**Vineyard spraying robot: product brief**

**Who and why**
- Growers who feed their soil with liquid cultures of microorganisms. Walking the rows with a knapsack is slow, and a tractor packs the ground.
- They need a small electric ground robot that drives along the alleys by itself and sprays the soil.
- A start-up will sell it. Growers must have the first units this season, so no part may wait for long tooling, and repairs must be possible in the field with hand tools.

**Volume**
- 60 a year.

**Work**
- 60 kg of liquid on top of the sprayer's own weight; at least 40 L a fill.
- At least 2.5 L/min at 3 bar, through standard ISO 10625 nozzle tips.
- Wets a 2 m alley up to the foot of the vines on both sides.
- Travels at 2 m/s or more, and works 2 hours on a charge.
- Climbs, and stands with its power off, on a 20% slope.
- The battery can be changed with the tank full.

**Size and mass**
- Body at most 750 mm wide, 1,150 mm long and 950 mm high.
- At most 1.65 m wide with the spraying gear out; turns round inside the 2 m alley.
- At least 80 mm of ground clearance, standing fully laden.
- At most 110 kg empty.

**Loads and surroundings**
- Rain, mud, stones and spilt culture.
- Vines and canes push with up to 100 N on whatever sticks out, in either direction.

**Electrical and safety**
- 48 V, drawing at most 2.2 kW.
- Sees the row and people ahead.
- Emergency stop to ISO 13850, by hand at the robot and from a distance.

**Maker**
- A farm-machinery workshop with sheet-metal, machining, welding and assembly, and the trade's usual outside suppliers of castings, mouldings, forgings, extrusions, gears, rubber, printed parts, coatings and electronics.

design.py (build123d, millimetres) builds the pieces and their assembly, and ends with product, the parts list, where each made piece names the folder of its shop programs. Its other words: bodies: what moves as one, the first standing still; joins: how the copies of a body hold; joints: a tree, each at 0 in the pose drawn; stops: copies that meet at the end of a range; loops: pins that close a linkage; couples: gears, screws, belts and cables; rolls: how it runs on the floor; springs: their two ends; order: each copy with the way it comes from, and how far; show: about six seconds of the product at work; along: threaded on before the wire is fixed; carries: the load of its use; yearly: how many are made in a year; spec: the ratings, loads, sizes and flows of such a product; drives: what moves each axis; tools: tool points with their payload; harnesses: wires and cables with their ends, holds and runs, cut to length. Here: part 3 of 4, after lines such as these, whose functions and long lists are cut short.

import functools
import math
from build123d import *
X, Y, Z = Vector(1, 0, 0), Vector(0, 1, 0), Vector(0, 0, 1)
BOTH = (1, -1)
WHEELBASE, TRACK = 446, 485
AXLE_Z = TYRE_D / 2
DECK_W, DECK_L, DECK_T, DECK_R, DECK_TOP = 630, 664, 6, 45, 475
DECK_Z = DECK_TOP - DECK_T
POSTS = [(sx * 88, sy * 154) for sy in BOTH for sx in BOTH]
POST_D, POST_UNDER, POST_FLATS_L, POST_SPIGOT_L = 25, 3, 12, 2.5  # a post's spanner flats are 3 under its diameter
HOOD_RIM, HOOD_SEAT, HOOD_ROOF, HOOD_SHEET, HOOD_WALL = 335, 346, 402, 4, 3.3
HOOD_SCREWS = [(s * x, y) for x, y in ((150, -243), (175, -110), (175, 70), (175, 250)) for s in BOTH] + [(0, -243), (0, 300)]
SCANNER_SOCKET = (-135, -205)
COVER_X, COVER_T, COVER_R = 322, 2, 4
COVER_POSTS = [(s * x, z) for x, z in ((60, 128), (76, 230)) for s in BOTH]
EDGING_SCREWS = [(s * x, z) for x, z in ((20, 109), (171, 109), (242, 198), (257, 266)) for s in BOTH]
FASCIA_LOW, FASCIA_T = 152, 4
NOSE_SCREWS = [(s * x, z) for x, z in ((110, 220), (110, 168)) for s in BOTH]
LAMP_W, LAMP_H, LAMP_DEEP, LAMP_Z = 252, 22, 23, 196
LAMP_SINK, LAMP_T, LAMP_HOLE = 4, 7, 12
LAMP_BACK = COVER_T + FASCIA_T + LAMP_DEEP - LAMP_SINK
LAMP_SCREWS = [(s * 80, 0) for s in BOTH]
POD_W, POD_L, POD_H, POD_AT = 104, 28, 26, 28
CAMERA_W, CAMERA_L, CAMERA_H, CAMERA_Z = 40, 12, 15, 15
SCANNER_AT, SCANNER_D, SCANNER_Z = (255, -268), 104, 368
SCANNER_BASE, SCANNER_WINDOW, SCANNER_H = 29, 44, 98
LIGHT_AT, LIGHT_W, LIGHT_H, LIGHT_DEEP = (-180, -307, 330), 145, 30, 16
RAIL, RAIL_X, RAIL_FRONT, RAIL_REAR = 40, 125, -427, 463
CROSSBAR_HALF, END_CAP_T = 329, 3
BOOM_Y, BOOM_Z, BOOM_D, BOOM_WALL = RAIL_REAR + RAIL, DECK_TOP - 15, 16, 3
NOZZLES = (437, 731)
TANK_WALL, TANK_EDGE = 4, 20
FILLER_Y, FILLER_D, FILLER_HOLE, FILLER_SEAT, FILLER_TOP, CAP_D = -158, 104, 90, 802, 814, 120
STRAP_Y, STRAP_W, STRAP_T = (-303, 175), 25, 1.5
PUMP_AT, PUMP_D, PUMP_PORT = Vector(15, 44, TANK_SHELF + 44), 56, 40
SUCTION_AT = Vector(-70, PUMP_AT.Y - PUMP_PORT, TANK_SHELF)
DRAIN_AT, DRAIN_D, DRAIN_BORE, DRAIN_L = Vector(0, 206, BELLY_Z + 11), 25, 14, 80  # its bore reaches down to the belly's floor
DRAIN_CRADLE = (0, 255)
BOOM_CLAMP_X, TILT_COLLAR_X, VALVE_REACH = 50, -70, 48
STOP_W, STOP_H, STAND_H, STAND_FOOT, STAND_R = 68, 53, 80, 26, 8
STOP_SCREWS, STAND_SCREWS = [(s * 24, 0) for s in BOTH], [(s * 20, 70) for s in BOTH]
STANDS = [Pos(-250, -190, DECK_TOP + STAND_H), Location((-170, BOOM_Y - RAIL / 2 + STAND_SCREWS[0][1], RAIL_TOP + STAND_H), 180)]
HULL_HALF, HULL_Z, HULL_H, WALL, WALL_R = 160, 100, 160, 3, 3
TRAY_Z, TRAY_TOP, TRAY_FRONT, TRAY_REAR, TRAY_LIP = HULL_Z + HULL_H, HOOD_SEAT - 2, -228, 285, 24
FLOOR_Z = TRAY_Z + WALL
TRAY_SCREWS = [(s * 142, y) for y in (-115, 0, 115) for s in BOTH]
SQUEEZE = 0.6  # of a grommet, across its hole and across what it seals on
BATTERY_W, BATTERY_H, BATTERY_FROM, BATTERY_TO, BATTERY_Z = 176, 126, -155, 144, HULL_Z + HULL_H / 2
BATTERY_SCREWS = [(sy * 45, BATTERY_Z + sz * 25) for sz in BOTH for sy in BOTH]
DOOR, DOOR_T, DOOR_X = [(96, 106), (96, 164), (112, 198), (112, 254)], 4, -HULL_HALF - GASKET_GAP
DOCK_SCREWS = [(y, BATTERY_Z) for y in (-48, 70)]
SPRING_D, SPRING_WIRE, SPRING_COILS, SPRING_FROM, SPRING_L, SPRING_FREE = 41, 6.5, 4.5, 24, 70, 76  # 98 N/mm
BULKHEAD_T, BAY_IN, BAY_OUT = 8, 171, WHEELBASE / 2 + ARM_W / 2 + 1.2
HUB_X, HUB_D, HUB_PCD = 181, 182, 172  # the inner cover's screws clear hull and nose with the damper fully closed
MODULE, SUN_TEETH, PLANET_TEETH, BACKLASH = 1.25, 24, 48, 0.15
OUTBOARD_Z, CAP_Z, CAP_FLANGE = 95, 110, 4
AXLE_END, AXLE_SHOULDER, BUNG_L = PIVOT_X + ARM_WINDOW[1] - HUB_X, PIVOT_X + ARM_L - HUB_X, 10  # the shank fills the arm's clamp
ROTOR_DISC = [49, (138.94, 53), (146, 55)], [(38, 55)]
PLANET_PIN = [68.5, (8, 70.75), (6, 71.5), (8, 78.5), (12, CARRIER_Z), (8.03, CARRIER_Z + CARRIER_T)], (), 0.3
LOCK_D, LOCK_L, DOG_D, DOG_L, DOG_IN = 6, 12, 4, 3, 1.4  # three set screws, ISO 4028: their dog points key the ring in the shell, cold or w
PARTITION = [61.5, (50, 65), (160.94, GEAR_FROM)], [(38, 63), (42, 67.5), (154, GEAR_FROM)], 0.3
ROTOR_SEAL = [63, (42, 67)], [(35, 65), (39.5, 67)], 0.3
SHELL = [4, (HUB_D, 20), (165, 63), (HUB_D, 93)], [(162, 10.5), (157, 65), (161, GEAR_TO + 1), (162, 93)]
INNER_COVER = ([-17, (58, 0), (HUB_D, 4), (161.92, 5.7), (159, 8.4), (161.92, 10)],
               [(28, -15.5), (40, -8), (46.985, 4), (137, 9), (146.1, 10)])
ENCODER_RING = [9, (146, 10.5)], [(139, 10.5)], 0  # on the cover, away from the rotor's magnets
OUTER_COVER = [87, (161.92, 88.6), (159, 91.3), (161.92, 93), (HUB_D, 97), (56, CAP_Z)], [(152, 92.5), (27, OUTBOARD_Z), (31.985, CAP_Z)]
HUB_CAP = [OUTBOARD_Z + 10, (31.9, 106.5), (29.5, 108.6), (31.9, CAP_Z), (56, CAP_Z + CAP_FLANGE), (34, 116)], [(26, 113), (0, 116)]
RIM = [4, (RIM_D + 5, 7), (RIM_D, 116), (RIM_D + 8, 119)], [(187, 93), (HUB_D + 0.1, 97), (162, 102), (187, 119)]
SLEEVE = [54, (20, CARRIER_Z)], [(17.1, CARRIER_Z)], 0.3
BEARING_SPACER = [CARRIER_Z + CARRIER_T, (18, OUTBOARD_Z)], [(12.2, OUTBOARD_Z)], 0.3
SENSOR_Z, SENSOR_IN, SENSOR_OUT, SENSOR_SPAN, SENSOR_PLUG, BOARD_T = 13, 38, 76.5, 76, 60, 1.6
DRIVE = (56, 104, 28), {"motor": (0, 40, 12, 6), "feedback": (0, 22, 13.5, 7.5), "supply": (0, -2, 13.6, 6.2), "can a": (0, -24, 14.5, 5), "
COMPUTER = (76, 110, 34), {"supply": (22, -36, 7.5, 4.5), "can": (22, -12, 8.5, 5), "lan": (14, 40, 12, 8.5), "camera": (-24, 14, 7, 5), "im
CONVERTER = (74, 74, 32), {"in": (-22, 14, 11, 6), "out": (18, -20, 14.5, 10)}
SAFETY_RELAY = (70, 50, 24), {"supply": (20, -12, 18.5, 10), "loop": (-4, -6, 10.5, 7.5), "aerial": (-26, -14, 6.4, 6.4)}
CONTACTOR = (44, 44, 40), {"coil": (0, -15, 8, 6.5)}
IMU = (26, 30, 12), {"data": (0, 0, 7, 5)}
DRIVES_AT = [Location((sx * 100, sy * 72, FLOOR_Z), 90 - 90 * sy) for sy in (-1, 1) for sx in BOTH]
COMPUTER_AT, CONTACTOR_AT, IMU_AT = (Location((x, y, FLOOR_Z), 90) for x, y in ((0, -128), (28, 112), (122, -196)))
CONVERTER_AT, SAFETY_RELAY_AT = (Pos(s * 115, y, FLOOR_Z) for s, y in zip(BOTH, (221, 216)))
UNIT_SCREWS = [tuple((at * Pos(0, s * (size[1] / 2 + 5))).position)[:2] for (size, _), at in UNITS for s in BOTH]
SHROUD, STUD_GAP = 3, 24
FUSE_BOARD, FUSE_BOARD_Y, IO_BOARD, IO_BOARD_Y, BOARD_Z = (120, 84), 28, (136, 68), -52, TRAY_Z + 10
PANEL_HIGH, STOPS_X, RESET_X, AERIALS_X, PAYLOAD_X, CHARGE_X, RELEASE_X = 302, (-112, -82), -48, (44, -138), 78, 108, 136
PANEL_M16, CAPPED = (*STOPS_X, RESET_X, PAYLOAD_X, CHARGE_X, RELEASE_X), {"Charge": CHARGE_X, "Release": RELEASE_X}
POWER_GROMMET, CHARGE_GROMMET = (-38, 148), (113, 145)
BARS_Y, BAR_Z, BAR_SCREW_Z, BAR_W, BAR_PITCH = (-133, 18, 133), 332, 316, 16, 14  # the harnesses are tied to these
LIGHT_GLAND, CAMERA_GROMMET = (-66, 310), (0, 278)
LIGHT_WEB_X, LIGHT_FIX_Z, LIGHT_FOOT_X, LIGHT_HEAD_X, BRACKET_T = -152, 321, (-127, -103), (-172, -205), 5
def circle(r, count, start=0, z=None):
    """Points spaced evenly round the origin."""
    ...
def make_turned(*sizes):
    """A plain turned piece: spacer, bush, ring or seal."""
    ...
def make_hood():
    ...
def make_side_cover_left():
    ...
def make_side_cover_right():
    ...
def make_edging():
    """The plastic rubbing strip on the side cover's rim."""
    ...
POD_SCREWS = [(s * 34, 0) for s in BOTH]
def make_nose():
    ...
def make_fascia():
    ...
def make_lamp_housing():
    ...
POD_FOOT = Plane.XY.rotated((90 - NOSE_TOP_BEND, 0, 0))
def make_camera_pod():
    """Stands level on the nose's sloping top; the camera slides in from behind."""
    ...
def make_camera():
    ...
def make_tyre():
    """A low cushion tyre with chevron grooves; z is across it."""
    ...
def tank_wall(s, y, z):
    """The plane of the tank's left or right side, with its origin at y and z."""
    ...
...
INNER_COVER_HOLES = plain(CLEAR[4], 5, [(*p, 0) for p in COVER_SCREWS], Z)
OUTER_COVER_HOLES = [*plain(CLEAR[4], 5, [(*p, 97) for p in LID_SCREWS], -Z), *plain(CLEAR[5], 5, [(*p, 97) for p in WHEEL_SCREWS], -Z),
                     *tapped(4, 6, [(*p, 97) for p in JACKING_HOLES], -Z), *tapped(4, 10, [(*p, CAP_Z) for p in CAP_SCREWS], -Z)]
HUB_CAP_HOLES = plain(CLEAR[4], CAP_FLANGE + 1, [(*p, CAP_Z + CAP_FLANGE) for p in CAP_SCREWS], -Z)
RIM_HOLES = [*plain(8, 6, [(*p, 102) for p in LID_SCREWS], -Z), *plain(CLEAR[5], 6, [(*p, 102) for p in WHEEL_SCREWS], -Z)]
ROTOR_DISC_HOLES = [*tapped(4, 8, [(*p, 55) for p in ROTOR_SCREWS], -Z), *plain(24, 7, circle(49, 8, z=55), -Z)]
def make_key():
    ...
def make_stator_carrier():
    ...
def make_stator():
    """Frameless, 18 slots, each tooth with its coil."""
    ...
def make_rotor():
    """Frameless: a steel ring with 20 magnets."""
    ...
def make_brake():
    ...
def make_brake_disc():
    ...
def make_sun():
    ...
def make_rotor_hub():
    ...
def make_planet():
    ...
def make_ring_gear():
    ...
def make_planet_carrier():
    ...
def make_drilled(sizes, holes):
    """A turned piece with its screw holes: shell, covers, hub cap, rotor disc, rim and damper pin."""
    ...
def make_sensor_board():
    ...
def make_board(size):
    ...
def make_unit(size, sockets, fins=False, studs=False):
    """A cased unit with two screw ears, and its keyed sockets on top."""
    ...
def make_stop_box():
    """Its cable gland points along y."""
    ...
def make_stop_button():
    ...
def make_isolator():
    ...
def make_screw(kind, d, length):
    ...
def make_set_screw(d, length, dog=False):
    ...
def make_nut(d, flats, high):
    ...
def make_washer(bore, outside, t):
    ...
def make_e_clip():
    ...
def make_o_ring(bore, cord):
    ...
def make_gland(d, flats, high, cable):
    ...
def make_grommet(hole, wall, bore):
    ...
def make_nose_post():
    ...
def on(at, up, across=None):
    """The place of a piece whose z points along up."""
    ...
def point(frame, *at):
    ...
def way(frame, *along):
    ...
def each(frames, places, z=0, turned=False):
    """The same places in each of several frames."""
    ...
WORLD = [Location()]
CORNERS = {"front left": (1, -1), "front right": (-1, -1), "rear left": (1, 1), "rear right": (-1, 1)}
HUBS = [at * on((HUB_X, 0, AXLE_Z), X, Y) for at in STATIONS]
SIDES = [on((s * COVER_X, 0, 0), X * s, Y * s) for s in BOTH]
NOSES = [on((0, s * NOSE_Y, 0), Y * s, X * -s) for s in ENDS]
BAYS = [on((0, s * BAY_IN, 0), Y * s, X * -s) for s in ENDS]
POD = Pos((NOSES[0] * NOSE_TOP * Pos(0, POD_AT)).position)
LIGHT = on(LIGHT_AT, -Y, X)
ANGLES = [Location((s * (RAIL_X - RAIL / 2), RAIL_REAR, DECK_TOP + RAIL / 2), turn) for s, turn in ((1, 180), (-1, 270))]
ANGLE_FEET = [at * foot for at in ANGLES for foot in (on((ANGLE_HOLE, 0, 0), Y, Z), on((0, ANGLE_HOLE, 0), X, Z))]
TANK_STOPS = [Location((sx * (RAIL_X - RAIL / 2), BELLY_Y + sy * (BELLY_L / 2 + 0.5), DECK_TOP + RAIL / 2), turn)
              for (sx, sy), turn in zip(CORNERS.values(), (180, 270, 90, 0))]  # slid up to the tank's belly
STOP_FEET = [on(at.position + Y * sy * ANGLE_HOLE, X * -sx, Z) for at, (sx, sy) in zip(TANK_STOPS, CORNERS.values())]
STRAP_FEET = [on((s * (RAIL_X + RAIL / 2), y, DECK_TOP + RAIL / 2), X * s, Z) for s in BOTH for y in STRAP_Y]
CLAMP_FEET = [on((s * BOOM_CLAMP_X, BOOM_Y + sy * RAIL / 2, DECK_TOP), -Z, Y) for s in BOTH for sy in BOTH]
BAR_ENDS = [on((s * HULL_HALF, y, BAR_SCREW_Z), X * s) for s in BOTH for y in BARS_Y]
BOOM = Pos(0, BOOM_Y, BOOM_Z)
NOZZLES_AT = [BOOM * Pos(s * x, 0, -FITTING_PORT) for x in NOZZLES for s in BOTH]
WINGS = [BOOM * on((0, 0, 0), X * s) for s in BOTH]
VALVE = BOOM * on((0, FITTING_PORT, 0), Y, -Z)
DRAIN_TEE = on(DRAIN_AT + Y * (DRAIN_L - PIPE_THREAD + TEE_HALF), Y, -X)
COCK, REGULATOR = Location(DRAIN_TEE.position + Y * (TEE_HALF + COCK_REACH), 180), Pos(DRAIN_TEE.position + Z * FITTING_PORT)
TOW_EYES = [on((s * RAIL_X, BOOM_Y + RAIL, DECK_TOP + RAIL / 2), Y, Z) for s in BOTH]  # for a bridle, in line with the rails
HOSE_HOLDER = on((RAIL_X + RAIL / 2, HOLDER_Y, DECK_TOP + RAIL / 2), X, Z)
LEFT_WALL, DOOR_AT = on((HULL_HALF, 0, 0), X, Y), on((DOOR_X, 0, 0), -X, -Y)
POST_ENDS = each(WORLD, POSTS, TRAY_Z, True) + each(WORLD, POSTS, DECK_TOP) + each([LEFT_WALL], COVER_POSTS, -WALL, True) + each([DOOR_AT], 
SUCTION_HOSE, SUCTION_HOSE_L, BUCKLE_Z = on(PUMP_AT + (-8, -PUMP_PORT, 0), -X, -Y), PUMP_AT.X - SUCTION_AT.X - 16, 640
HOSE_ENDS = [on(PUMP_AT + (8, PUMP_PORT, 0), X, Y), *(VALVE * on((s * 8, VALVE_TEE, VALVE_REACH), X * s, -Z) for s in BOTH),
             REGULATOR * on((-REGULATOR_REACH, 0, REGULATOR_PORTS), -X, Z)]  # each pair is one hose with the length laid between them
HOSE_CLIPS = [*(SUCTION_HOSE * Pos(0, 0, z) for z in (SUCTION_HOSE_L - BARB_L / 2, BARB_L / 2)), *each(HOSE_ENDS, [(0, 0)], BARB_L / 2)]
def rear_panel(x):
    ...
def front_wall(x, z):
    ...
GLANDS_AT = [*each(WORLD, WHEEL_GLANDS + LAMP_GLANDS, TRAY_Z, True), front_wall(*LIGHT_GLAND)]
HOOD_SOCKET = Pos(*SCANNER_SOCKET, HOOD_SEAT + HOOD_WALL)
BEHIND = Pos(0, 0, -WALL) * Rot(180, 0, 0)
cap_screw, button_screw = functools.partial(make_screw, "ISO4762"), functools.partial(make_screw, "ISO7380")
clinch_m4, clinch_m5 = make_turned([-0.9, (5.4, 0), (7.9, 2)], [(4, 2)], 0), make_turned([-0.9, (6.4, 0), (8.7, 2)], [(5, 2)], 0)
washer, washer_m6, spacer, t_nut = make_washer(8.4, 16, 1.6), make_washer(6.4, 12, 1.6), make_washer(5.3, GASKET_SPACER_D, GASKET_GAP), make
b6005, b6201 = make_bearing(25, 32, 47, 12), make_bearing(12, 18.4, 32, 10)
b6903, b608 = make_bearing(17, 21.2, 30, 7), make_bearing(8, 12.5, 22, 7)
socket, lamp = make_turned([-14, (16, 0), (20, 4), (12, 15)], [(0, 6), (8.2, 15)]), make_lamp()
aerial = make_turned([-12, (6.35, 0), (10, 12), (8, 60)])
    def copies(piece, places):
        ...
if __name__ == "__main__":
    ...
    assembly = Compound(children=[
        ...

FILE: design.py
        *copies(make_turned([AXLE_END, (12 + 2 * SQUEEZE, AXLE_END + BUNG_L)], [(6, AXLE_END + BUNG_L)]), HUBS),  # Axle bung
        *copies(make_key(), HUBS),  # Stator key
        *copies(make_stator_carrier(), HUBS),  # Stator carrier
        *copies(make_stator(), HUBS),  # Stator
        *copies(make_rotor(), HUBS),  # Rotor
        *copies(make_turned(*ENCODER_RING), HUBS),  # Encoder ring
        *copies(make_brake(), HUBS),  # Brake
        *copies(make_brake_disc(), HUBS),  # Brake disc
        *copies(button_screw(4, 20), each(HUBS, BRAKE_SCREWS, 18, True)),  # Brake screw
        *copies(make_sensor_board(), each(HUBS, [(0, 0)], SENSOR_Z)),  # Sensor board
        *copies(button_screw(3, 6), each(HUBS, SENSOR_SCREWS, SENSOR_Z, True)),  # Sensor screw
        *copies(make_sun(), HUBS),  # Sun gear
        *copies(make_rotor_hub(), HUBS),  # Rotor hub
        *copies(make_drilled(ROTOR_DISC, ROTOR_DISC_HOLES), HUBS),  # Rotor disc
        *copies(button_screw(4, 8), each(HUBS, ROTOR_SCREWS, 58)),  # Rotor screw
        *copies(b6903[0], [at * Pos(0, 0, z) for at in HUBS for z in (40, 47)]),  # Rotor bearing inner
        *copies(b6903[1], [at * Pos(0, 0, z) for at in HUBS for z in (40, 47)]),  # Rotor bearing outer
        *copies(make_turned(*SLEEVE), HUBS),  # Axle sleeve
        *copies(make_planet_carrier(), HUBS),  # Planet carrier
        *copies(make_turned(*PLANET_PIN), each(HUBS, PLANETS)),  # Planet pin
        *copies(make_planet(), [at * Rot(0, 0, 180 / PLANET_TEETH) for at in each(HUBS, PLANETS)]),  # Planet gear
        *copies(b608[0], each(HUBS, PLANETS, 71.5)),  # Planet bearing inner
        *copies(b608[1], each(HUBS, PLANETS, 71.5)),  # Planet bearing outer
        *copies(make_e_clip(), each(HUBS, PLANETS, 70.8)),  # Planet clip
        *copies(make_ring_gear(), HUBS),  # Ring gear
        *copies(make_set_screw(LOCK_D, LOCK_L, dog=True), [at * on(out * HUB_D / 2 + Z * RING_MIDDLE, out) for at in HUBS for out in RING_LOCKS]),  # Ring set screw
        *copies(make_turned(*PARTITION), HUBS),  # Hub partition
        *copies(make_turned(*ROTOR_SEAL), HUBS),  # Rotor seal
        *copies(make_turned(*BEARING_SPACER), HUBS),  # Bearing spacer
        *copies(b6201[0], each(HUBS, [(0, 0)], OUTBOARD_Z)),  # Outboard bearing inner
        *copies(b6201[1], each(HUBS, [(0, 0)], OUTBOARD_Z)),  # Outboard bearing outer
        *copies(make_nut(12, 18, 6), each(HUBS, [(0, 0)], OUTBOARD_Z + 10)),  # Axle nut
        *copies(b6005[0], each(HUBS, [(0, 0)], -8)),  # Inboard bearing inner
        *copies(b6005[1], each(HUBS, [(0, 0)], -8)),  # Inboard bearing outer
        *copies(make_turned([-15.5, (40, -8.5)], [(25, -12), (36, -8.5)]), HUBS),  # Hub seal
        *copies(make_drilled(SHELL, SHELL_HOLES), HUBS),  # Hub shell
        *copies(make_drilled(INNER_COVER, INNER_COVER_HOLES), HUBS),  # Inner hub cover
        *copies(make_drilled(OUTER_COVER, OUTER_COVER_HOLES), HUBS),  # Outer hub cover
        *copies(make_o_ring(159, 2), [at * Pos(0, 0, z) for at in HUBS for z in (7.05, 89.95)]),  # Hub O ring
        *copies(button_screw(4, 12), each(HUBS, COVER_SCREWS, 0, True)),  # Inner cover screw
        *copies(button_screw(4, 12), each(HUBS, LID_SCREWS, 97)),  # Outer cover screw
        *copies(make_drilled(HUB_CAP, HUB_CAP_HOLES), HUBS),  # Hub cap
        *copies(make_o_ring(29.5, 1.5), each(HUBS, [(0, 0)], 107.55)),  # Cap O ring
        *copies(button_screw(4, 12), each(HUBS, CAP_SCREWS, CAP_Z + CAP_FLANGE)),  # Hub cap screw
        *copies(make_drilled(RIM, RIM_HOLES), HUBS),  # Rim
        *copies(make_tyre(), [on((sx * TRACK / 2, sy * WHEELBASE / 2, AXLE_Z), -X, Y) for sx, sy in CORNERS.values()]),  # Tyre
        *copies(cap_screw(5, 20), each(HUBS, WHEEL_SCREWS, 102)),  # Wheel screw
        Location() * make_tray(),  # Tray
        *copies(make_corner_seal(), TRAY_CORNERS),  # Corner seal
        *copies(button_screw(5, 10), each(WORLD, TRAY_SCREWS, FLOOR_Z)),  # Tray screw
        *copies(clinch_m4, each(WORLD, UNIT_SCREWS, TRAY_Z, True)),  # Unit nut
        *copies(button_screw(4, 8), each(WORLD, UNIT_SCREWS, FLOOR_Z + 3)),  # Unit screw
        *copies(make_unit(*DRIVE, fins=True), DRIVES_AT),  # Servo drive
        COMPUTER_AT * make_unit(*COMPUTER, fins=True),  # Computer
        CONVERTER_AT * make_unit(*CONVERTER, fins=True),  # Converter
        SAFETY_RELAY_AT * make_unit(*SAFETY_RELAY),  # Safety relay
        CONTACTOR_AT * make_unit(*CONTACTOR, studs=True),  # Contactor
        IMU_AT * make_unit(*IMU),  # Inertial unit
        *copies(make_turned([0, (4.2, 10)], [(3, 10)], 0), each(WORLD, BOARD_POSTS, TRAY_Z)),  # Board standoff
        Pos(0, FUSE_BOARD_Y, BOARD_Z) * make_board(FUSE_BOARD),  # Fuse board
        Pos(0, IO_BOARD_Y, BOARD_Z) * make_board(IO_BOARD),  # IO board

        *copies(button_screw(3, 6), each(WORLD, BOARD_POSTS, BOARD_Z + BOARD_T)),  # Board screw
        *copies(make_lacing_bar(), [Pos(0, y) for y in BARS_Y]),  # Lacing bar
        *copies(clinch_m4, each(BAR_ENDS, [(0, 0)], -2 * WALL, True)),  # Bar nut
        *copies(button_screw(4, 10), BAR_ENDS),  # Bar screw
        *copies(make_gland(20, 24, 26, 6), GLANDS_AT[:4]),  # Wheel gland
        *copies(make_gland(12, 15, 22, 4.6), GLANDS_AT[4:]),  # Lamp gland
        *copies(make_nut(20, 26, 5), [at * BEHIND for at in GLANDS_AT[:4]]),  # Wheel gland nut
        *copies(make_nut(12, 17, 4), [at * BEHIND for at in GLANDS_AT[4:]]),  # Lamp gland nut
        front_wall(*CAMERA_GROMMET) * Pos(0, 0, -WALL) * make_grommet(10, WALL, 4),  # Camera grommet
        *copies(make_turned([0, (LAMP_HOLE, BULKHEAD_T), (LAMP_HOLE + 3, BULKHEAD_T + 2)], [(4.5, BULKHEAD_T + 2)]), each(BAYS, [(0, LAMP_Z)], BAY) + each(NOSES, [(0, LAMP_Z)], BULKHEAD_T, True)),  # Lamp grommet
        Pos(*POWER_GROMMET, TRAY_Z) * make_grommet(22, WALL, 14),  # Power grommet
        Pos(*CHARGE_GROMMET, TRAY_Z) * make_grommet(12, WALL, 6),  # Charge grommet
        rear_panel(0) * make_isolator(),  # Isolator
        rear_panel(0) * make_nut(22, 27, 5),  # Isolator nut
        rear_panel(RESET_X) * make_turned([-24, (14, -12), (16, 0), (19, 2), (12, 4)]),  # Reset button
        rear_panel(CHARGE_X) * socket,  # Charge socket
        rear_panel(PAYLOAD_X) * socket,  # Pump socket
        rear_panel(RELEASE_X) * socket,  # Release socket
        *copies(socket, map(rear_panel, STOPS_X)),  # Stop socket
        *copies(make_turned([6, (16, 19)], [(12, 15), (0, 19)]), map(rear_panel, CAPPED.values())),  # Socket cap
        HOOD_SOCKET * socket,  # Scanner socket
        *copies(make_nut(16, 19, 4), [*(rear_panel(x) * BEHIND for x in PANEL_M16), *each(WORLD, [SCANNER_SOCKET], HOOD_SEAT, True)]),  # Socket nut
        rear_panel(AERIALS_X[0]) * aerial,  # Aerial
        rear_panel(AERIALS_X[1]) * aerial,  # Stop aerial
        *copies(make_nut(6.35, 8, 2), [rear_panel(x) * BEHIND for x in AERIALS_X]),  # Aerial nut
        *copies(make_nose_post(), each(NOSES, NOSE_SCREWS)),  # Nose post
        *copies(make_nose(), NOSES),  # Nose cover
        *copies(make_fascia(), each(NOSES, [(0, 0)], COVER_T)),  # Fascia
        *copies(button_screw(5, 16), each(NOSES, NOSE_SCREWS, COVER_T + FASCIA_T)),  # Nose screw
        *copies(make_lamp_housing(), each(NOSES, [(0, LAMP_Z)], COVER_T + FASCIA_T)),  # Lamp housing
        NOSES[0] * Pos(0, LAMP_Z, LAMP_BACK) * lamp,  # Head lamp
        NOSES[1] * Pos(0, LAMP_Z, LAMP_BACK) * lamp,  # Tail lamp
        *copies(cap_screw(4, 30), each(NOSES, [(x, LAMP_Z) for x, _ in LAMP_SCREWS], 0, True)),  # Lamp screw
        POD * make_camera_pod(),  # Camera pod
        POD * Pos(0, 2 - POD_L / 2, CAMERA_Z) * make_camera(),  # Camera
        *copies(make_turned([-5, (4, 0)], [(3, 0)], 0), each([POD * POD_FOOT.location], POD_SCREWS, 0, True)),  # Pod insert
        *copies(button_screw(3, 6), each([POD * POD_FOOT.location], POD_SCREWS, -COVER_T, True)),  # Pod screw
        on((LIGHT_WEB_X, (TRAY_FRONT + LIGHT_AT[1]) / 2, LIGHT_FIX_Z), X, -Z) * make_light_bracket(),  # Light bracket
        LIGHT * make_work_light(),  # Work light
        *copies(button_screw(4, 12), each([LIGHT], LIGHT_THREADS, -BRACKET_T, True)),  # Light screw
        *copies(clinch_m4, [front_wall(x, LIGHT_FIX_Z) * Pos(0, 0, BRACKET_T) for x in LIGHT_FOOT_X]),  # Bracket nut
        *copies(button_screw(4, 10), [front_wall(x, LIGHT_FIX_Z) * BEHIND for x in LIGHT_FOOT_X]),  # Bracket screw
        *copies(make_post(COVER_POST, 5, flats=True), each([LEFT_WALL], COVER_POSTS)),  # Cover post
        *copies(make_post(DOOR_POST, 5, flats=True), each([DOOR_AT], COVER_POSTS, DOOR_T)),  # Door post
        *copies(button_screw(5, 12), each(SIDES, COVER_POSTS, COVER_T)),  # Cover screw
        SIDES[0] * make_side_cover_left(),  # Left side cover
        SIDES[1] * make_side_cover_right(),  # Right side cover
        *copies(make_edging(), each(SIDES, [(0, 0)], COVER_T)),  # Edging
        *copies(make_screw("TAPPING", 3.5, 9.5), each(SIDES, EDGING_SCREWS, 0, True)),  # Edging screw
        Location() * make_hood(),  # Hood
        Pos(0, 0, TRAY_TOP) * make_hood_gasket(),  # Hood gasket
        *copies(spacer, each(WORLD, HOOD_SCREWS, TRAY_TOP)),  # Hood spacer
        *copies(clinch_m5, each(WORLD, HOOD_SCREWS, TRAY_TOP - WALL, True)),  # Hood nut
        *copies(make_washer(5.3, 10, 1), each(WORLD, HOOD_SCREWS, HOOD_SEAT + HOOD_WALL)),  # Hood washer
        *copies(button_screw(5, 12), each(WORLD, HOOD_SCREWS, HOOD_SEAT + HOOD_WALL + 1)),  # Hood screw
        *copies(make_grommet(POST_D + 5, HOOD_WALL, POST_D - SQUEEZE), each(WORLD, POSTS, HOOD_ROOF)),  # Post grommet
        *copies(make_post_foot(), [Location((x, y, FLOOR_Z), 180 * (y < 0)) for x, y in POSTS]),  # Post foot
        *copies(cap_screw(4, 20), each(WORLD, FOOT_SCREWS, POST_Z)),  # Foot screw
        *copies(make_post(DECK_POST, flats=True), each(WORLD, POSTS, POST_Z)),  # Deck post
        *copies(washer, POST_ENDS),  # Post washer
        *copies(button_screw(8, 20), each(POST_ENDS, [(0, 0)], 1.6)),  # Post screw
        Location() * make_deck(),  # Deck
        SCANNER_FRAME * make_scanner_seat(),  # Scanner seat
        *copies(button_screw(5, 10), each(WORLD, SEAT_ON_DECK, DECK_Z - SEAT_T, True)),  # Seat screw
        SCANNER_FRAME * make_scanner_base(),  # Scanner base
        SCANNER_FRAME * make_turned([SCANNER_BASE, (SCANNER_D - 2, SCANNER_BASE + SCANNER_WINDOW)]),  # Scanner window
        SCANNER_FRAME * make_turned([SCANNER_BASE + SCANNER_WINDOW, (SCANNER_D, SCANNER_H)], (), 2),  # Scanner cap
        *copies(button_screw(4, 10), each([SCANNER_FRAME], SCANNER_SCREWS, -SEAT_T, True)),  # Scanner screw
        *copies(make_rail(), [on((s * RAIL_X, RAIL_FRONT, DECK_TOP + RAIL / 2), Y, X) for s in BOTH]),  # Rail
        *copies(make_end_cap(1), [on((s * RAIL_X, RAIL_FRONT, DECK_TOP + RAIL / 2), -Y, X) for s in BOTH]),  # Rail cap
        *copies(t_nut, each(WORLD, RAIL_SCREWS, DECK_TOP, True)),  # Rail nut
        *copies(button_screw(6, 16), each(WORLD, RAIL_SCREWS, DECK_Z, True)),  # Rail screw
        on((-CROSSBAR_HALF, BOOM_Y, DECK_TOP + RAIL / 2), X, Y) * make_crossbar(),  # Crossbar
        *copies(make_end_cap(2), [on((s * CROSSBAR_HALF, BOOM_Y, DECK_TOP + RAIL / 2), X * s, Y) for s in BOTH]),  # Crossbar cap
        *copies(t_nut, TOW_EYES),  # Tow nut
        *copies(make_tow_eye(), [at * Rot(0, 0, 90) for at in TOW_EYES]),  # Tow eye
        *copies(make_stop_stand(), STANDS),  # Stop stand
        *copies(t_nut, [at * Rot(0, 0, 90) for at in STAND_FEET[2:]]),  # Stand nut
        *copies(button_screw(6, 16), each(STAND_FEET, [(0, 0)], BRACKET_T)),  # Stand screw
        *copies(make_stop_box(), STANDS),  # Stop box
        *copies(make_stop_button(), STANDS),  # Stop button
        *copies(button_screw(4, 12), each(STANDS, STOP_SCREWS, -BRACKET_T, True)),  # Stop box screw
        *copies(make_angle(), ANGLES),  # Corner angle
        *copies(t_nut, ANGLE_FEET),  # Angle nut
        *copies(button_screw(6, 16), each(ANGLE_FEET, [(0, 0)], ANGLE_T)),  # Angle screw
        *copies(make_angle(), TANK_STOPS),  # Tank stop
        *copies(t_nut, STOP_FEET),  # Tank stop nut
        *copies(button_screw(6, 16), each(STOP_FEET, [(0, 0)], ANGLE_T)),  # Tank stop screw
        *copies(make_boom_clamp(), [BOOM * on((s * BOOM_CLAMP_X - CLAMP_W / 2, 0, 0), X, Y * up) for up in BOTH for s in BOTH]),  # Boom clamp
        *copies(t_nut, CLAMP_FEET),  # Clamp nut
        *copies(washer_m6, each(CLAMP_FEET, [(0, 0)], 2 * (DECK_TOP - BOOM_Z))),  # Clamp washer
        *copies(cap_screw(6, 40), each(CLAMP_FEET, [(0, 0)], 2 * (DECK_TOP - BOOM_Z) + 1.6)),  # Clamp screw
        *copies(make_boom_tube("centre"), each(WINGS, [(0, 0)], BOOM_TUBES["centre"][0])),  # Centre boom tube
        *copies(make_break_back(), WINGS),  # Break back joint
        *copies(make_boom_tube("inner"), each(WINGS, [(0, 0)], BOOM_TUBES["inner"][0])),  # Inner boom tube
        *copies(make_boom_tube("outer"), each(WINGS, [(0, 0)], BOOM_TUBES["outer"][0])),  # Outer boom tube
        BOOM * Rot(90, 0, 0) * make_fitting(FEED_HALF),  # Feed tee
        *copies(make_fitting(FITTING_HALF), [BOOM * Pos(s * NOZZLES[0], 0) for s in BOTH]),  # Boom tee
        *copies(make_fitting(FITTING_HALF, False), [BOOM * Location((s * NOZZLES[1], 0, 0), 90 - 90 * s) for s in BOTH]),  # Boom elbow
        *copies(make_nozzle_body(), NOZZLES_AT),  # Nozzle body
        *copies(make_turned(*DRIP_STOP), NOZZLES_AT),  # Drip stop
        *copies(make_turned(*TIP_GASKET), NOZZLES_AT),  # Nozzle gasket
        *copies(make_nozzle_tip(), each(NOZZLES_AT, [(0, 0)], TIP_Z)),  # Nozzle tip
        *copies(make_turned(*NOZZLE_CAP), NOZZLES_AT),  # Nozzle cap
        BOOM * Pos(TILT_COLLAR_X, 0) * make_tilt_collar(),  # Tilt collar
        BOOM * on((TILT_COLLAR_X, -BOOM_D / 2 - 30, 0), -Y) * cap_screw(6, 30),  # Tilt screw
        VALVE * make_valve_body(),  # Valve body
        VALVE * Pos(0, 0, VALVE_REACH) * make_valve_plug(VALVE_PLUG, WATER_D),  # Valve plug
        Location() * make_tank(),  # Tank
        Pos(0, FILLER_Y, FILLER_TOP) * make_turned(*FILLER_NECK),  # Filler neck
        Pos(0, FILLER_Y, FILLER_TOP) * make_filler_cap(),  # Filler cap
        Pos(0, FILLER_Y, FILLER_TOP) * make_turned(*CAP_GASKET),  # Cap gasket
        on(DRAIN_AT, Y) * make_turned(*DRAIN_PIPE),  # Drain pipe
        Pos(*DRAIN_CRADLE, DECK_TOP) * make_drain_cradle(),  # Drain cradle
        Pos(*DRAIN_CRADLE, DECK_TOP + 4) * button_screw(5, 10),  # Cradle screw
        DRAIN_TEE * make_drain_tee(),  # Drain tee
        COCK * make_cock_body(),  # Drain cock
        COCK * Rot(0, 0, 90) * make_valve_plug(COCK_PLUG, DRAIN_BORE),  # Drain plug
        REGULATOR * make_regulator(),  # Regulator
        REGULATOR * on((0, REGULATOR_REACH, REGULATOR_PORTS), Y) * make_turned([-8, (G18, 0), (14, 6), (40, 28)], [(0, 27), (35, 28)]),  # Gauge
        on(SUCTION_AT, -Z) * make_grommet(22, TANK_WALL, 14 - SQUEEZE),  # Suction grommet
        Pos(SUCTION_AT) * make_suction_elbow(),  # Suction elbow
        Pos(SUCTION_AT - Z * (10 + DIP_TUBE_L)) * make_dip_tube(),  # Dip tube
        Pos(SUCTION_AT - Z * (10 + DIP_TUBE_L)) * make_turned([-26, (20, 0), (BARB_D, 14)], [(17, -3), (WATER_D, 14)]),  # Strainer
        SUCTION_HOSE * make_hose(SUCTION_HOSE_L),  # Suction hose
        *copies(make_hose(BARB_L), HOSE_ENDS),  # Pressure hose end
        *copies(make_hose_clip(), HOSE_CLIPS),  # Hose clip
        HOSE_HOLDER * make_hose_holder(),  # Hose holder
        HOSE_HOLDER * t_nut,  # Holder nut
        HOSE_HOLDER * Pos(0, 0, 2 * HOLDER_T) * button_screw(6, 12),  # Holder screw
        *copies(make_turned([-13, (6, 0), (10, 1)], [(0, -11), (4, 1)], 0), map(Pos, PUMP_NUTS)),  # Pump nut
        Pos(PUMP_AT) * make_pump_head(),  # Pump head
        on(PUMP_AT, X) * make_turned([18, (PUMP_D, 74)]),  # Pump motor
        Pos(PUMP_AT) * make_pressure_switch(),  # Pressure switch
        *copies(button_screw(4, 20), [Pos(at + Z * 12) for at in PUMP_NUTS]),  # Pump screw
        Pos(0, STRAP_Y[0]) * make_strap(False),  # Front strap
        Pos(0, STRAP_Y[1]) * make_strap(True),  # Rear strap
        *copies(make_buckle(), [tank_wall(-1, y, BUCKLE_Z).offset(STRAP_T).location for y in STRAP_Y]),  # Buckle
        *copies(t_nut, STRAP_FEET),  # Strap nut
        *copies(make_strap_plate(), [at * Location((0, 0, STRAP_T), 90) for at in STRAP_FEET]),  # Strap plate
        *copies(washer_m6, each(STRAP_FEET, [(0, 0)], 2 * STRAP_T + WALL)),  # Strap washer
        *copies(button_screw(6, 16), each(STRAP_FEET, [(0, 0)], 2 * STRAP_T + WALL + 1.6)),  # Strap screw
    ])

# ---------------------------------------------------------------- wiring but for the hose and the pump's lead


def plug(copy, frame, unit, socket, kind, **more):
    """A plug in a socket on top of a cased unit."""
    (*_, high), sockets = unit
    return end(copy, kind, frame, (*sockets[socket][:2], high + SHROUD), Z, **more)


def end(copy, by, frame, at, out, row=X, **more):
    return {"on": copy, "by": by, "at": point(frame, *at), "out": way(frame, *out), "row": way(frame, *row), **more}


def port(board, number, **more):
    return {"board": f"{board} board-1", "ref": f"J{number}", **more}


def stud(number, out):
    return port("Fuse", number, by="ring M5", out=out)


def hold(at, along, frame=Location(), **by):
    return {"at": point(frame, *at), "along": way(frame, *along), **by}


def tie(bar, bridge, d, along=Y, under=False, **more):
    """A bundle d across, tied on a lacing bar; the bridges count from the middle toward +x."""
    return hold((bridge * BAR_PITCH, BARS_Y[bar - 1], BAR_Z - WALL - d / 2 if under else BAR_Z + d / 2), along, tie=f"Lacing bar-{bar}", **more)


def gland(k, **more):
    return hold((0, 0, 7), -Z, GLANDS_AT[k], by=f"Wheel gland-{k + 1}" if k < 4 else f"Lamp gland-{k - 3}", **more)


def lead(name, a, b, via, wires=(), cover=None, after="@tray", cable=None, **holds):
    """A harness with two ends. wires: net, pin at a, pin at b, size and colour, amps."""
    singles = [[net, f"a.{p}", f"b.{q}", kind, amps] for net, p, q, kind, amps in wires]
    return {"name": name, **({"after": after} if after else {}), "ends": {"a": a, "b": b}, "holds": holds,
            "runs": [{"via": ["a", *via, "b"], **({"cover": cover} if cover else {})}],
            **({"cables": [{**cable, "from": "a", "to": "b"}]} if cable else {"wires": singles})}


def pair(plus, size, amps, a=(1, 2), b=(1, 2), minus="GND"):
    return [(plus, a[0], b[0], f"{size} red", amps), (minus, a[1], b[1], f"{size} black", amps)]


def cores(nets, amps):
    return [[net, str(n), str(n), colour, amps] for n, (net, colour) in enumerate(zip(nets.split(), COLOURS), 1)]


# The wires are bedded in silicone where bung and gland close on them
def wheel_harness(k, corner):
    """Phases, brake and sensors leave the hub through the axle's bore, and rise through the arm's window to a gland in the tray."""
    n, hub, (sx, sy) = k + 1, HUBS[k], CORNERS[corner]
    late, spoke = {"after": "@tray", "fitted_in_place": True}, X.rotate(Axis.Z, 140)
    return {"name": f"{corner} wheel", "after": f"Axle bung-{n}",
            "ends": {"stator": end(f"Stator-{n}", "solder", hub, spoke * 60 + Z * 17, -spoke - Z * 0.6, spoke.cross(Z), pitch=2.2),
                     "brake": end(f"Brake-{n}", "lead", hub, (*BRAKE_LEAD, 30), -Z),
                     "sensors": {"board": f"Sensor board-{n}", "ref": "J1", "fitted_in_place": True},
                     "motor": plug(f"Servo drive-{n}", DRIVES_AT[k], DRIVE, "motor", "MR30", **late),
                     "feedback": plug(f"Servo drive-{n}", DRIVES_AT[k], DRIVE, "feedback", "Micro-Fit 2x4", **late),
                     "board": port("IO", 14 + k, **late, **LABEL)},
            "holds": {"slot": hold((0, 18, 11.5), -Y, hub), "bung": hold((0, 0, AXLE_END + BUNG_L / 2), -Z, hub, by=f"Axle bung-{n}"), "gland": gland(k, after="@tray"),
                      "dab": hold(spoke * 43 + Z * 12.3, -spoke, hub, by="glue", on=f"Stator carrier-{n}"),
                      "fork": tie(2 + sy, sx * 5, 6, Y * -sy, after="@tray"),
                      **({"middle": tie(2, sx * 5, 2, -Y, after="@tray")} if sy > 0 else {})},
            "runs": [["stator", 18, "dab", 36, "slot"], ["brake", 33, "slot"], ["sensors", 38, "slot"], ["slot", 80, point(hub, 0, 0, 0), "bung"],
                     {"via": ["bung", 180, (sx * 88, sy * 211, 140), (sx * 66, sy * 189, 180), "gland", 120, (sx * 62, sy * 174, 320), "fork"],
                      "cover": "sleeve"},
                     ["fork", 55, "motor"], ["fork", 70, "feedback"],
                     {"via": ["fork", *[120, "middle"] * (sy > 0), 105, "board"], "cover": "twisted"}],
            "wires": [*([phase, f"stator.{p}", f"motor.{p}", f"AWG16 PTFE {colour}", 11]
                        for p, (phase, colour) in enumerate(zip("UVW", ("yellow", "green", "blue")), 1)),
                      *([net, f"sensors.{p}", f"feedback.{p}", f"AWG26 PTFE {colour}", amps]
                        for net, p, _, colour, amps in cores("+5V GND HU HV HW A B", 0.03)),
                      [f"BRAKE{n}+", "brake.1", "board.1", "AWG24 PTFE orange", 1.25],
                      ["BRAKE-", "brake.2", "board.2", "AWG24 PTFE violet", 1.25]]}


def drive_plug(k, socket):
    return plug(f"Servo drive-{k + 1}", DRIVES_AT[k], DRIVE, socket, "XT60" if socket == "supply" else "JST PH 6", **LABEL)


def computer_plug(socket, kind, **more):
    return plug("Computer-1", COMPUTER_AT, COMPUTER, socket, kind, **more)


def isolator_stud(side):
    return end("Isolator-1", "ring M6", rear_panel(0), (side * STUD_GAP / 2, 0, -31), X * side - Y * 0.6, -Z)


def contactor_stud(side, out):
    return end("Contactor-1", "ring M6", CONTACTOR_AT, (side * STUD_GAP / 2, 0, CONTACTOR[0][2] + 3), out, Z)


def relay_plug(socket, kind):
    return plug("Safety relay-1", SAFETY_RELAY_AT, SAFETY_RELAY, socket, kind)


def dock_lead(y, z, pitch):
    return end("Battery dock-1", "lead", Location(), (BATTERY_TO + 1, y, BATTERY_Z + z), -X, Y, pitch=pitch)


def floor_grommet(use, at):
    return hold((*at, TRAY_Z + WALL / 2), Z, by=f"{use} grommet-1")


def stop_lead(n, name, nets, via, **holds):
    return lead(name, end(f"Stop box-{n}", "lead", STANDS[n - 1], (0, STOP_W / 2 + 18, 16), Y),
                end(f"Stop socket-{n}", "M12 4", rear_panel(STOPS_X[n - 1]), (0, 0, 15), Z, exit=Z, keyed="B-coded; either stop suits either socket"),
                via, after=None, cable={"kind": "4x0.34 cable", "d": 5.2, "cores": cores(nets, 0.05)}, **holds)


def hose(name, first, on_a, on_b, via, **holds):
    a, b = (end(copy, "fitting", frame, (0, 0, BARB_L), Z) for copy, frame in zip((on_a, on_b), HOSE_ENDS[first:]))
    return lead(name, a, b, via, after=None, cable={"kind": "white PVC hose 14x9", "d": HOSE_D}, **holds)


def lamp_grommet(e):
    return hold((0, LAMP_Z, BAY + BULKHEAD_T / 2), -Z, BAYS[e], by=f"Lamp grommet-{e + 1}")


def lamp_lead(net, lamp, socket, amps, via, after, **holds):
    cable = {"kind": "2x0.25 cable", "d": 4.4, "cores": cores(f"LAMP+ {net}-", amps)}
    return lead(f"{net.lower()} lamp", lamp, port("IO", socket, fitted_in_place=True, **LABEL), via, after=after, cable=cable, **holds)


def socket_back(use, frame, n=1):
    return end(f"{use} socket-{n}", "lead", frame, (0, 0, -14), -Z)


COLOURS = ("red", "black", "white", "green", "yellow", "blue", "brown", "grey")
XT, HEAVY = (2, 1), "16 mm2 silicone"
CAN = [("CANH", 1, 1, "AWG26 yellow", 0.05), ("CANL", 2, 2, "AWG26 green", 0.05), ("GND", 3, 3, "AWG26 black", 0.05)]
DRIVE_BUS = [*CAN[:2], ("GND", 3, 3, "AWG26 black", 0.8), ("AUX+", 4, 4, "AWG26 red", 0.8), *(("SAFE+", p, p, "AWG26 orange", 0.04) for p in (5, 6))]
LAN = "TX+ TX- RX+ RX-"
LABEL = {"keyed": "by its length and a label"}

# BAT+    48 V, 38 A as the pump starts: battery (50 A fuse) -> dock -> isolator -> SW+ on the fuse board, all in 16 mm2.
# CHARGE+ 58 V, 8 A: the battery keeps this port dead until the charger's plug joins PILOT to GND.
# BUS+    48 V, 30 A: SW+ -> contactor -> four 15 A fuses -> servo drives, each set to draw 7.5 A at most; their 30 A peak is phase current
#         at low speed. Each feeds its motor, and reads its Hall latches and encoder (5 V), through its wheel harness.
# +12V    13 A, and 26 A as the pump starts: SW+ -> 10 A fuse -> 30 A converter -> IO board, where each branch has a resettable fuse:
#         computer, scanner, lamps, the drives' logic (AUX+), safety relay, brakes and pump.
# Either stop button, the radio stop or the loss of its link opens the safety relay's three contacts, until the reset button is pressed:
# SAFE+   12 V, 0.5 A: both torque-off (STO) inputs of every drive, and the coils of contactor and precharge relay. After a reset the IO board
#         charges the bus through a PTC for a second, closes the contactor and opens that relay; in a stop nothing joins bus and battery.
# BRAKE+  12 V, 5 A: the four brake coils, which no drive feeds. They close whatever the bus and the software do; the IO board also parks them.
#         For towing, a fused hold-to-run lead feeds them 12 V through the release socket.
# PUMP+   12 V, 3.3 A: the pump, which the IO board starts on a ramp.
# The computer commands the IO board and the drives on one CAN chain, terminated in the computer and the last drive; it feeds and
# reads camera (USB) and inertial unit at 5 V, and reads the scanner over Ethernet.
HARNESSES = [
    *(wheel_harness(k, corner) for k, corner in enumerate(CORNERS)),
    {"name": "battery", "after": "@tray",
     "ends": {"dock": dock_lead(112, -10, 9), "isolator": isolator_stud(-1), "board": stud(4, Y)},
     "holds": {"grommet": floor_grommet("Power", POWER_GROMMET)},
     "runs": [{"via": ["dock", 245, (20, 130, 175), "grommet"], "cover": "braid"}, ["grommet", 185, (-44, 175, 312), (-66, 225, 328), "isolator"],
              ["grommet", 85, (-42, 125, 292), "board"]],
     "wires": [["BAT+", "dock.2", "isolator.1", f"{HEAVY} red", 38], ["GND", "dock.1", "board.1", f"{HEAVY} black", 38]]},
    lead("isolator", isolator_stud(1), stud(1, X + Y * 0.6), [165, (68, 228, 334), "rear", 115, (64, 100, 318), (50, 82, 284)],
         [("SW+", 1, 1, f"{HEAVY} red", 38)], rear=tie(3, 4, 7.6, -Y)),
    lead("contactor feed", stud(2, -Y), contactor_stud(-1, -X), [130, (0, 22, 296), (15, 50, 320)], [("SW+", 1, 1, f"{HEAVY} red", 30)]),
    lead("motor bus", contactor_stud(1, Y), stud(3, Y), [83, (-10, 110, 298)], [("BUS+", 1, 1, f"{HEAVY} red", 30)]),
    lead("charge", dock_lead(122, 12, 3.5), end("Charge socket-1", "solder", rear_panel(CHARGE_X), (0, 0, -14), -Z, pitch=4),
         [95, "grommet", 165, (112, 185, 316)], [*pair("CHARGE+", "AWG16 silicone", 8), ("PILOT", 3, 3, "AWG22 white", 0.01)], "braid",
         grommet=floor_grommet("Charge", CHARGE_GROMMET)),
    *(lead(f"{corner} supply", port("Fuse", k + 5, **LABEL), drive_plug(k, "supply"), [125 - 10 * sy, (sx * 74, sy * 42, 335)],
           pair(f"DRIVE{k + 1}+", "AWG14 silicone", 7.5, XT, XT), "twisted")
      for k, (corner, (sx, sy)) in enumerate(CORNERS.items())),
    lead("converter in", port("Fuse", 9), plug("Converter-1", CONVERTER_AT, CONVERTER, "in", "XT30"), [105, "rear", 130, (62, 190, 336)],
         pair("LOGIC+", "AWG16 silicone", 3.7, XT, XT), "twisted", rear=tie(3, 3, 5.8)),
    lead("converter out", port("IO", 1), plug("Converter-1", CONVERTER_AT, CONVERTER, "out", "Mini-Fit 2x3"), [100, "middle", 122, "rear", 85],
         [wire for p in (1, 2, 3) for wire in pair("+12V", "AWG16", 4.4, (p + 3, p), (p + 3, p))], "braid", middle=tie(2, 7, 8), rear=tie(3, 8, 8)),
    lead("safety relay", port("IO", 2), relay_plug("supply", "Mini-Fit 2x4"), [70, "middle", 125, "rear", 105, (-66, 175, 336)],
         [(net, p, p, f"AWG18 {colour}", amps) for p, (net, colour, amps) in enumerate(
             zip("RELAY+ RELAY+ PUMP_IN BRAKE_IN GND SAFE+ PUMP+ BRAKE+".split(), ("red",) * 4 + ("black",) + ("orange",) * 3, 2 * (0.3, 0.5, 3.3, 5)), 1)],
         "braid", middle=tie(2, -2, 8), rear=tie(3, -4, 8)),
    {"name": "stop circuit", "after": "@tray",
     "ends": {"relay": relay_plug("loop", "Micro-Fit 2x3"),
              "reset": end("Reset button-1", "solder", rear_panel(RESET_X), (0, 0, -24), -Z, pitch=4),
              **{side: socket_back("Stop", rear_panel(x), n) for n, (side, x) in enumerate(zip(("front", "rear"), STOPS_X), 1)}},
     "holds": {"fork": hold((-105, 226, 322), X + Y)},
     "runs": [["relay", 35, "fork"], ["fork", 55, "front"], ["fork", 60, "rear"], ["fork", 80, "reset"]],
     "wires": [[net, a, b, f"AWG24 {colour}", 0.05] for net, a, b, colour in (
         ("S11", "relay.1", "front.1", "yellow"), ("LINK1", "front.2", "rear.1", "yellow"), ("S12", "rear.2", "relay.4", "yellow"),
         ("S21", "relay.2", "front.3", "white"), ("LINK2", "front.4", "rear.3", "white"), ("S22", "rear.4", "relay.5", "white"),
         ("S33", "relay.3", "reset.1", "blue"), ("S34", "reset.2", "relay.6", "blue"))]},

    stop_lead(1, "front stop", "S11 LINK1 S21 LINK2", [140, "first", 120, "second", 135, "third", 140, "fourth", 220],
              **{name: hold((*at, DECK_TOP + 2.8), Y, tie="Deck-1") for name, at in zip(("fourth", "third", "second", "first"), LEAD_TIES[1:])}),
    stop_lead(2, "rear stop", "LINK1 S12 LINK2 S22", [165, "rail", 250, (-135, 352, 440)],
              rail=hold((-RAIL_X - RAIL / 2 - 2.8, 400, DECK_TOP + 30), -Y, tie="Rail-2")),
    lead("stop aerial", relay_plug("aerial", "SMA"), end("Stop aerial-1", "lead", rear_panel(AERIALS_X[1]), (0, 0, -12), -Z), [85],
         cable={"kind": "RG178 coax", "d": 1.8}),
    lead("brake release", port("IO", 13, **LABEL), socket_back("Release", rear_panel(RELEASE_X)), [105, "middle", 120, "rear", 155, (146, 190, 328)],
         pair("RELEASE+", "AWG18", 5, minus="BRAKE-"), "twisted", middle=tie(2, 8, 4.8), rear=tie(3, 9, 4.8)),
    lead("contactor coil", port("IO", 6, **LABEL), plug("Contactor-1", CONTACTOR_AT, CONTACTOR, "coil", "JST XH 2"), [105, "middle", 120],
         pair("SAFE+", "AWG22", 0.33, minus="COIL-"), "twisted", middle=tie(2, 1, 3.1)),
    lead("precharge", port("IO", 12), port("Fuse", 10), [100], pair("PRE_IN", "AWG24", 0.45, minus="PRE_OUT"), "twisted"),
    lead("computer supply", port("IO", 3), computer_plug("supply", "Micro-Fit 2x1"), [80, (40, -88, 328)], pair("PC+", "AWG20", 1.7), "twisted"),
    lead("CAN 1", port("IO", 7, **LABEL), computer_plug("can", "JST PH 3"), [75, (14, -90, 320)], CAN, "twisted"),
    lead("CAN 2", port("IO", 8, **LABEL), drive_plug(0, "can a"), [110, (68, -62, 322)], DRIVE_BUS, "twisted"),
    lead("CAN 3", drive_plug(0, "can b"), drive_plug(2, "can a"), [105, (112, 8, 315)], DRIVE_BUS, "twisted"),
    lead("CAN 4", drive_plug(2, "can b"), drive_plug(3, "can b"), [172, (80, 36, 316), (20, 18, 320), "middle", 80], DRIVE_BUS, "twisted",
         middle=tie(2, -3, 2.8, -X, under=True)),
    lead("CAN 5", drive_plug(3, "can a"), drive_plug(1, "can b"), [105, (-112, 8, 315)], DRIVE_BUS, "twisted"),
    lead("inertial unit", computer_plug("imu", "JST GH 4", **LABEL), plug("Inertial unit-1", IMU_AT, IMU, "data", "JST GH 4"), [120, (85, -180, 312)],
         [(net, p, q, f"AWG28 {colour}", amps) for net, p, q, colour, amps in cores("+5V GND TXD RXD", 0.1)], "twisted"),
    lead("aerial", computer_plug("aerial", "SMA"), end("Aerial-1", "lead", rear_panel(AERIALS_X[0]), (0, 0, -12), -Z), [165, "middle", 120, "rear", 150],
         cable={"kind": "RG178 coax", "d": 1.8}, middle=tie(2, 2, 1.8), rear=tie(3, 2, 1.8)),
    lead("camera", end("Camera-1", "lead", POD, (0, 2 - POD_L / 2 + CAMERA_L, CAMERA_Z + 4), Y),
         computer_plug("camera", "JST GH 4", fitted_in_place=True, **LABEL), [42, "grommet", 170, (-14, -185, 315)], after="@nose",
         cable={"kind": "4x0.08 screened cable", "d": 3.8, "cores": cores("+5V GND D- D+", 0.2)},
         grommet=hold((0, 0, -WALL / 2), -Z, front_wall(*CAMERA_GROMMET), by="Camera grommet-1")),
    lamp_lead("WORK", end("Work light-1", "lead", LIGHT, (58, 0, 0), -Z), 9, 0.5, [105, "gland", 120, "front", 90], "@tray", gland=gland(6),
              front=tie(1, -2, 4.4)),
    lamp_lead("HEAD", end("Head lamp-1", "lead", NOSES[0], (0, LAMP_Z, LAMP_BACK), -Z), 10, 0.25, [62, "grommet", 105, "gland", 115, "front", 90],
              "@nose",
              grommet=lamp_grommet(0), gland=gland(4), front=tie(1, 0, 4.4)),
    lamp_lead("TAIL", end("Tail lamp-1", "lead", NOSES[1], (0, LAMP_Z, LAMP_BACK), -Z), 11, 0.17,
              [62, "grommet", 105, "gland", 115, "rear", 120, "middle", 125], "@tail",
              grommet=lamp_grommet(1), gland=gland(5), rear=tie(3, -1, 4.4, -Y), middle=tie(2, -1, 4.4, -Y)),
    {"name": "scanner inside", "after": "Hood gasket-1",
     "ends": {"socket": socket_back("Scanner", HOOD_SOCKET), "lan": computer_plug("lan", "RJ45"), "board": port("IO", 5)},
     "holds": {"front": tie(1, -4, 3.9)},
     "runs": [{"via": ["socket", 175, (-115, -200, 295), (-60, -170, 335), "front"], "cover": "braid"},
              {"via": ["front", 32, "lan"], "cover": "twisted"}, {"via": ["front", 90, "board"], "cover": "twisted"}],
     "wires": [["SCAN+", "socket.1", "board.1", "AWG24 red", 0.85], ["GND", "socket.2", "board.3", "AWG24 black", 0.85],
               *([net, f"socket.{p}", f"lan.{q}", f"AWG26 {colour}", 0.02]
                 for p, (net, q, colour) in enumerate(zip(LAN.split(), (1, 2, 3, 6), COLOURS[2:]), 3))]},
    lead("scanner", end("Scanner base-1", "lead", SCANNER_FRAME, circle(SCANNER_D / 2 + 14, 1, 135, 14)[0], Y - X, Z),
         end("Scanner socket-1", "M12 8", HOOD_SOCKET, (0, 0, 15), Z, exit=X - Y * 0.5),
         [340, (30, -250, 360)], after="@deck", cable={"kind": "6x0.14 screened cable", "d": 5.5, "cores": cores("SCAN+ GND " + LAN, 0.85)}),
    lead("pump inside", port("IO", 4, **LABEL), socket_back("Pump", rear_panel(PAYLOAD_X)), [90, "middle", 120, "rear", 165],
         pair("PUMP+", "AWG18", 3.3, minus="PUMP-"), "twisted", middle=tie(2, 0, 4.8), rear=tie(3, 1, 4.8)),
    lead("pump", end("Pump head-1", "lead", Pos(PUMP_AT), (90, PUMP_D / 2 + 1, 0), Y),
         end("Pump socket-1", "M12 4", rear_panel(PAYLOAD_X), (0, 0, 15), Z, exit=Z),
         [505, (146, 170, 765), (145, 255, 720), (100, 255, 580), "deck", 205], pair("PUMP+", "0.75 mm2", 3.3, minus="PUMP-"), "red sleeve", None,
         deck=hold((*LEAD_TIES[0], DECK_TOP + 2.8), Y, tie="Deck-1")),
    hose("pressure hose", 0, "Pump head-1", "Valve body-1",
         [580, (135, 125, 792), (150, 217, 780), (160, 297, 710), (160, 370, 613), "rail", 410, (125, 430, 390), (55, 495, 345), (-12, 562, 362)],
         rail=hold((0, -HOLDER_REACH, HOSE_D / 2 + HOLDER_T), -X, HOSE_HOLDER, by="Hose holder-1")),
    hose("bypass hose", 2, "Valve body-1", "Regulator-1", [410, (-45, 520, 570), (-105, 390, 560)]),
]

# ---------------------------------------------------------------- product

ALU, ALU_SHEET, PROFILE, ACETAL = "aluminium 6061-T6", "aluminium 5052-H32", "aluminium 6063-T6", "acetal (POM)"
STEEL, C45, STAINLESS = "mild steel S235", "steel C45", "stainless steel 303"
ALLOY_STEEL, GEAR_STEEL = "alloy steel 42CrMo4", "case-hardening steel 16MnCr5"  # the first is bought hardened and tempered, 30 HRC
MADE = {
    (STEEL, "black paint"): ["Light bracket"],
    (ALU_SHEET, "black paint"): ["Hull", "Inner bulkhead", "Outer bulkhead", "Battery runner", "Tray", "Battery door", "Lacing bar", "Stop stand"],
    (ALU_SHEET, "white paint"): ["Nose cover", "Left side cover", "Right side cover"],
    (ALU_SHEET, "aluminium"): ["Scanner seat", "Strap plate", "Post foot"],
    (ALU, "#2b303a paint"): ["Deck"],
    (ALU, "#18181a anodised"): ["Swing arm", "Hub shell", "Inner hub cover", "Outer hub cover", "Deck post", "Cover post", "Door post",
                                "Centre boom tube", "Inner boom tube", "Outer boom tube"],
    (ALU, "#3a3a3e anodised"): ["Rim"],
    (ALU, "aluminium"): ["Stator carrier", "Rotor disc", "Hub partition", "Hub cap"],
    (PROFILE, "aluminium"): ["Rail", "Crossbar"],
    (STAINLESS, "stainless steel"): ["Pivot pin", "Tie bar", "Eye sleeve"],
    (ALLOY_STEEL, "steel"): ["Axle", "Ring gear", "Planet carrier"],
    (GEAR_STEEL, "steel"): ["Sun gear", "Planet gear"],  # greased for life
    (ALLOY_STEEL, "zinc steel"): ["Damper pin"],
    (C45, "steel"): ["Rotor hub", "Planet pin", "Axle sleeve", "Bearing spacer"],
    ("spring steel", "red paint"): ["Spring"],
    (ACETAL, "black plastic"): ["Damper spacer", "Lamp housing", "Boom clamp", "Nozzle body", "Nozzle cap", "Filler cap"],
    ("ASA", "black plastic"): ["Hood", "Fascia"],
    ("HDPE", "#e0503c plastic"): ["Edging"],
    ("HDPE", "#f2f3f6 plastic"): ["Tank", "Filler neck", "Dip tube", "Drain pipe"],
    ("PA12", "white plastic"): ["Camera pod"],
    ("foam", "black rubber"): ["Hood gasket", "Door gasket"],
    ("FR4", "green plastic"): ["Sensor board", "Fuse board", "IO board"],
}
# The axle nuts, and all screws that go into metal, are set with medium thread locker, which also seals those that pass a wall;
# those of the side covers and the battery door go in dry. All bearings are sealed (2RS).
STANDARD = {
    "CLINCH M4": ["Unit nut", "Bracket nut", "Bar nut"], "CLINCH M5": ["Door nut", "Tray nut", "Hood nut"],
    "STANDOFF M3x10": ["Board standoff"], "INSERT M3x5": ["Pod insert"], "ISO4035 M12x1": ["Axle nut"],
    "ISO7089 M5": ["Hood washer"], "ISO7089 M6": ["Clamp washer", "Strap washer"], "ISO7089 M8": ["Bulkhead washer", "Damper pin washer", "Post washer"],
    "ISO4026 M8x8": ["Axle set screw"],
    "ISO4762 M4x20": ["Foot screw"], "ISO4762 M4x30": ["Lamp screw"], "ISO4762 M5x20": ["Wheel screw"], "ISO4762 M6x30": ["Tilt screw"],
    "ISO4762 M6x40": ["Axle clamp screw", "Clamp screw"], "ISO4762 M8x50": ["Damper bolt"],
    "ISO7380 M3x6": ["Sensor screw", "Board screw", "Pod screw"],
    "ISO7380 M4x8": ["Unit screw", "Rotor screw"], "ISO7380 M4x10": ["Scanner screw", "Bar screw", "Bracket screw"],
    "ISO7380 M4x12": ["Inner cover screw", "Outer cover screw", "Light screw", "Hub cap screw", "Stop box screw"],
    "ISO7380 M4x20": ["Brake screw", "Pump screw"],
    "ISO7380 M5x10": ["Tray screw", "Seat screw", "Cradle screw"], "ISO7380 M5x12": ["Door screw", "Dock screw", "Cover screw", "Hood screw"],
    "ISO7380 M5x16": ["Nose screw"],
    "ISO7380 M6x12": ["Battery screw", "Holder screw"], "ISO7380 M6x16": ["Rail screw", "Angle screw", "Tank stop screw", "Strap screw", "Stand screw"],
    "ISO7380 M8x20": ["Post screw", "Bulkhead screw", "Damper pin screw"],
    "TAPPING 3.5x9.5": ["Edging screw"], "DIN6799 6": ["Planet clip"], "ORING 159x2": ["Hub O ring"], "ORING 29.5x1.5": ["Cap O ring"],
    **{f"BEARING {size}": [f"{name} bearing inner", f"{name} bearing outer"]
       for size, name in ((6005, "Inboard"), (6201, "Outboard"), (6903, "Rotor"), (608, "Planet"))},
}


def thread(male, d, pitch, start, end, places=((0, 0),), along=Z):
    return [{"male": male, "d": d, "pitch": pitch, "from": Vector(*p) + along * start, "to": Vector(*p) + along * end} for p in places]


def unit(name, grams, finish="black plastic", threads=(), **more):
    return {"bought": name, "grams": grams, "finish": finish, **({"threads": threads} if threads else {}), **more}


def rubber(name, grams):
    return unit(name, grams, "black rubber", material="rubber EPDM")


MOTOR, BRAKE = "frameless brushless outer-rotor motor 146 x 34, 48 V 500 W, 5.9 Nm, 12 Nm peak", "spring-applied brake 83 x 18, sprung for 3 Nm, 12 V 15 W"
DAMPER, SCANNER = "coil-over oil damper, 124 mm between eyes, 16 mm stroke", "3D laser scanner, 16 lines, 12 V 10 W"
PUMP, BALL_VALVE = "diaphragm pump 12 V 40 W, 4.5 L/min, with 4.8 bar pressure switch", "stainless angle ball valve G1/4, inlet tee with 9 mm barbs"
DRAIN_COCK, STOP_STATION = "angle drain cock G1/2", "emergency stop station, 40 mm head, two NC contacts, IP65"
STRAP, HOSE = "polyester lashing strap 25 mm with cam buckle", "braided PVC hose 14 x 9"
T_NUT = unit("T-slot nut, slot 8, M6", 11, "zinc steel", thread(False, 6, 1, -2, -SLOT_LIP - 5.5), material="steel")
ANGLE = unit("profile corner angle 40 x 40", 45, "aluminium", material="aluminium A380")
PORT = thread(False, G14, 1.337, -FITTING_PORT, 12 - FITTING_PORT)
BOUGHT = {
    "Battery": unit("LiFePO4 drawer battery 48 V 30 Ah with BMS protection, thermistor, 50 A main fuse and pilot-switched 10 A charge port", 13500,
                    "blue paint", thread(False, 6, 1, DOOR_X, DOOR_X + 10, [(0, *p) for p in BATTERY_SCREWS], X)),
    "Battery dock": unit("blind-mate drawer connector 75 A, two power and three small contacts, with leads", 160,
                         threads=thread(False, 5, 0.8, HULL_HALF - WALL, HULL_HALF - WALL - 10, [(0, *p) for p in DOCK_SCREWS], X)),
    "Pivot bush": unit("flanged polymer plain bearing 16 x 18 x 17", 2, "dark grey plastic", material="PA6-GF30"),
    "Damper body": unit(DAMPER, 120, "black paint", thread(True, SHOCK_D, 1, *SHOCK_THREAD), material=ALU),
    "Damper rod": unit(DAMPER, 100, "chrome", material="steel"),
    "Spring seat": unit(DAMPER, 45, "black paint", material="steel"),
    "Spring collar": unit(DAMPER, 16, "black paint", thread(False, SHOCK_D, 1, SPRING_FROM, SPRING_FROM - 7), material=ALU),
    "Bump rubber": unit(DAMPER, 4, "black rubber", material="rubber NR"),
    "Rebound rubber": unit(DAMPER, 1, "black rubber", material="rubber NBR"),
    "Axle bung": rubber("cable sealing bung for a 12 mm bore and a 6 mm cable", 1),
    "Stator key": unit("parallel key DIN 6885 A 6 x 6 x 10", 3, "steel", material="steel"),
    "Stator": unit(MOTOR, 1250, "copper"),
    "Rotor": unit(MOTOR, 620, "steel"),
    "Encoder ring": unit("magnetic encoder ring 146 x 139 x 1.5, 112 pole pairs", 9, "dark grey plastic"),
    "Brake": unit(BRAKE, 520, "zinc steel", thread(False, 4, 0.7, 30, 40, BRAKE_SCREWS)),
    "Brake disc": unit(BRAKE, 30, "dark grey plastic"),
    "Hub seal": unit("radial shaft seal 25 x 40 x 7", 8, "black rubber", material="rubber NBR"),
    "Rotor seal": unit("radial shaft seal 35 x 42 x 4", 3, "black rubber", material="rubber NBR"),
    "Tyre": unit("cushion tyre 250 x 115, chevron tread", 1650, "#2e2e30 rubber", material="rubber NR"),
    "Corner seal": unit("black silicone sealant", 3, "black rubber", material="silicone"),  # the tray is bedded in it on the hull too
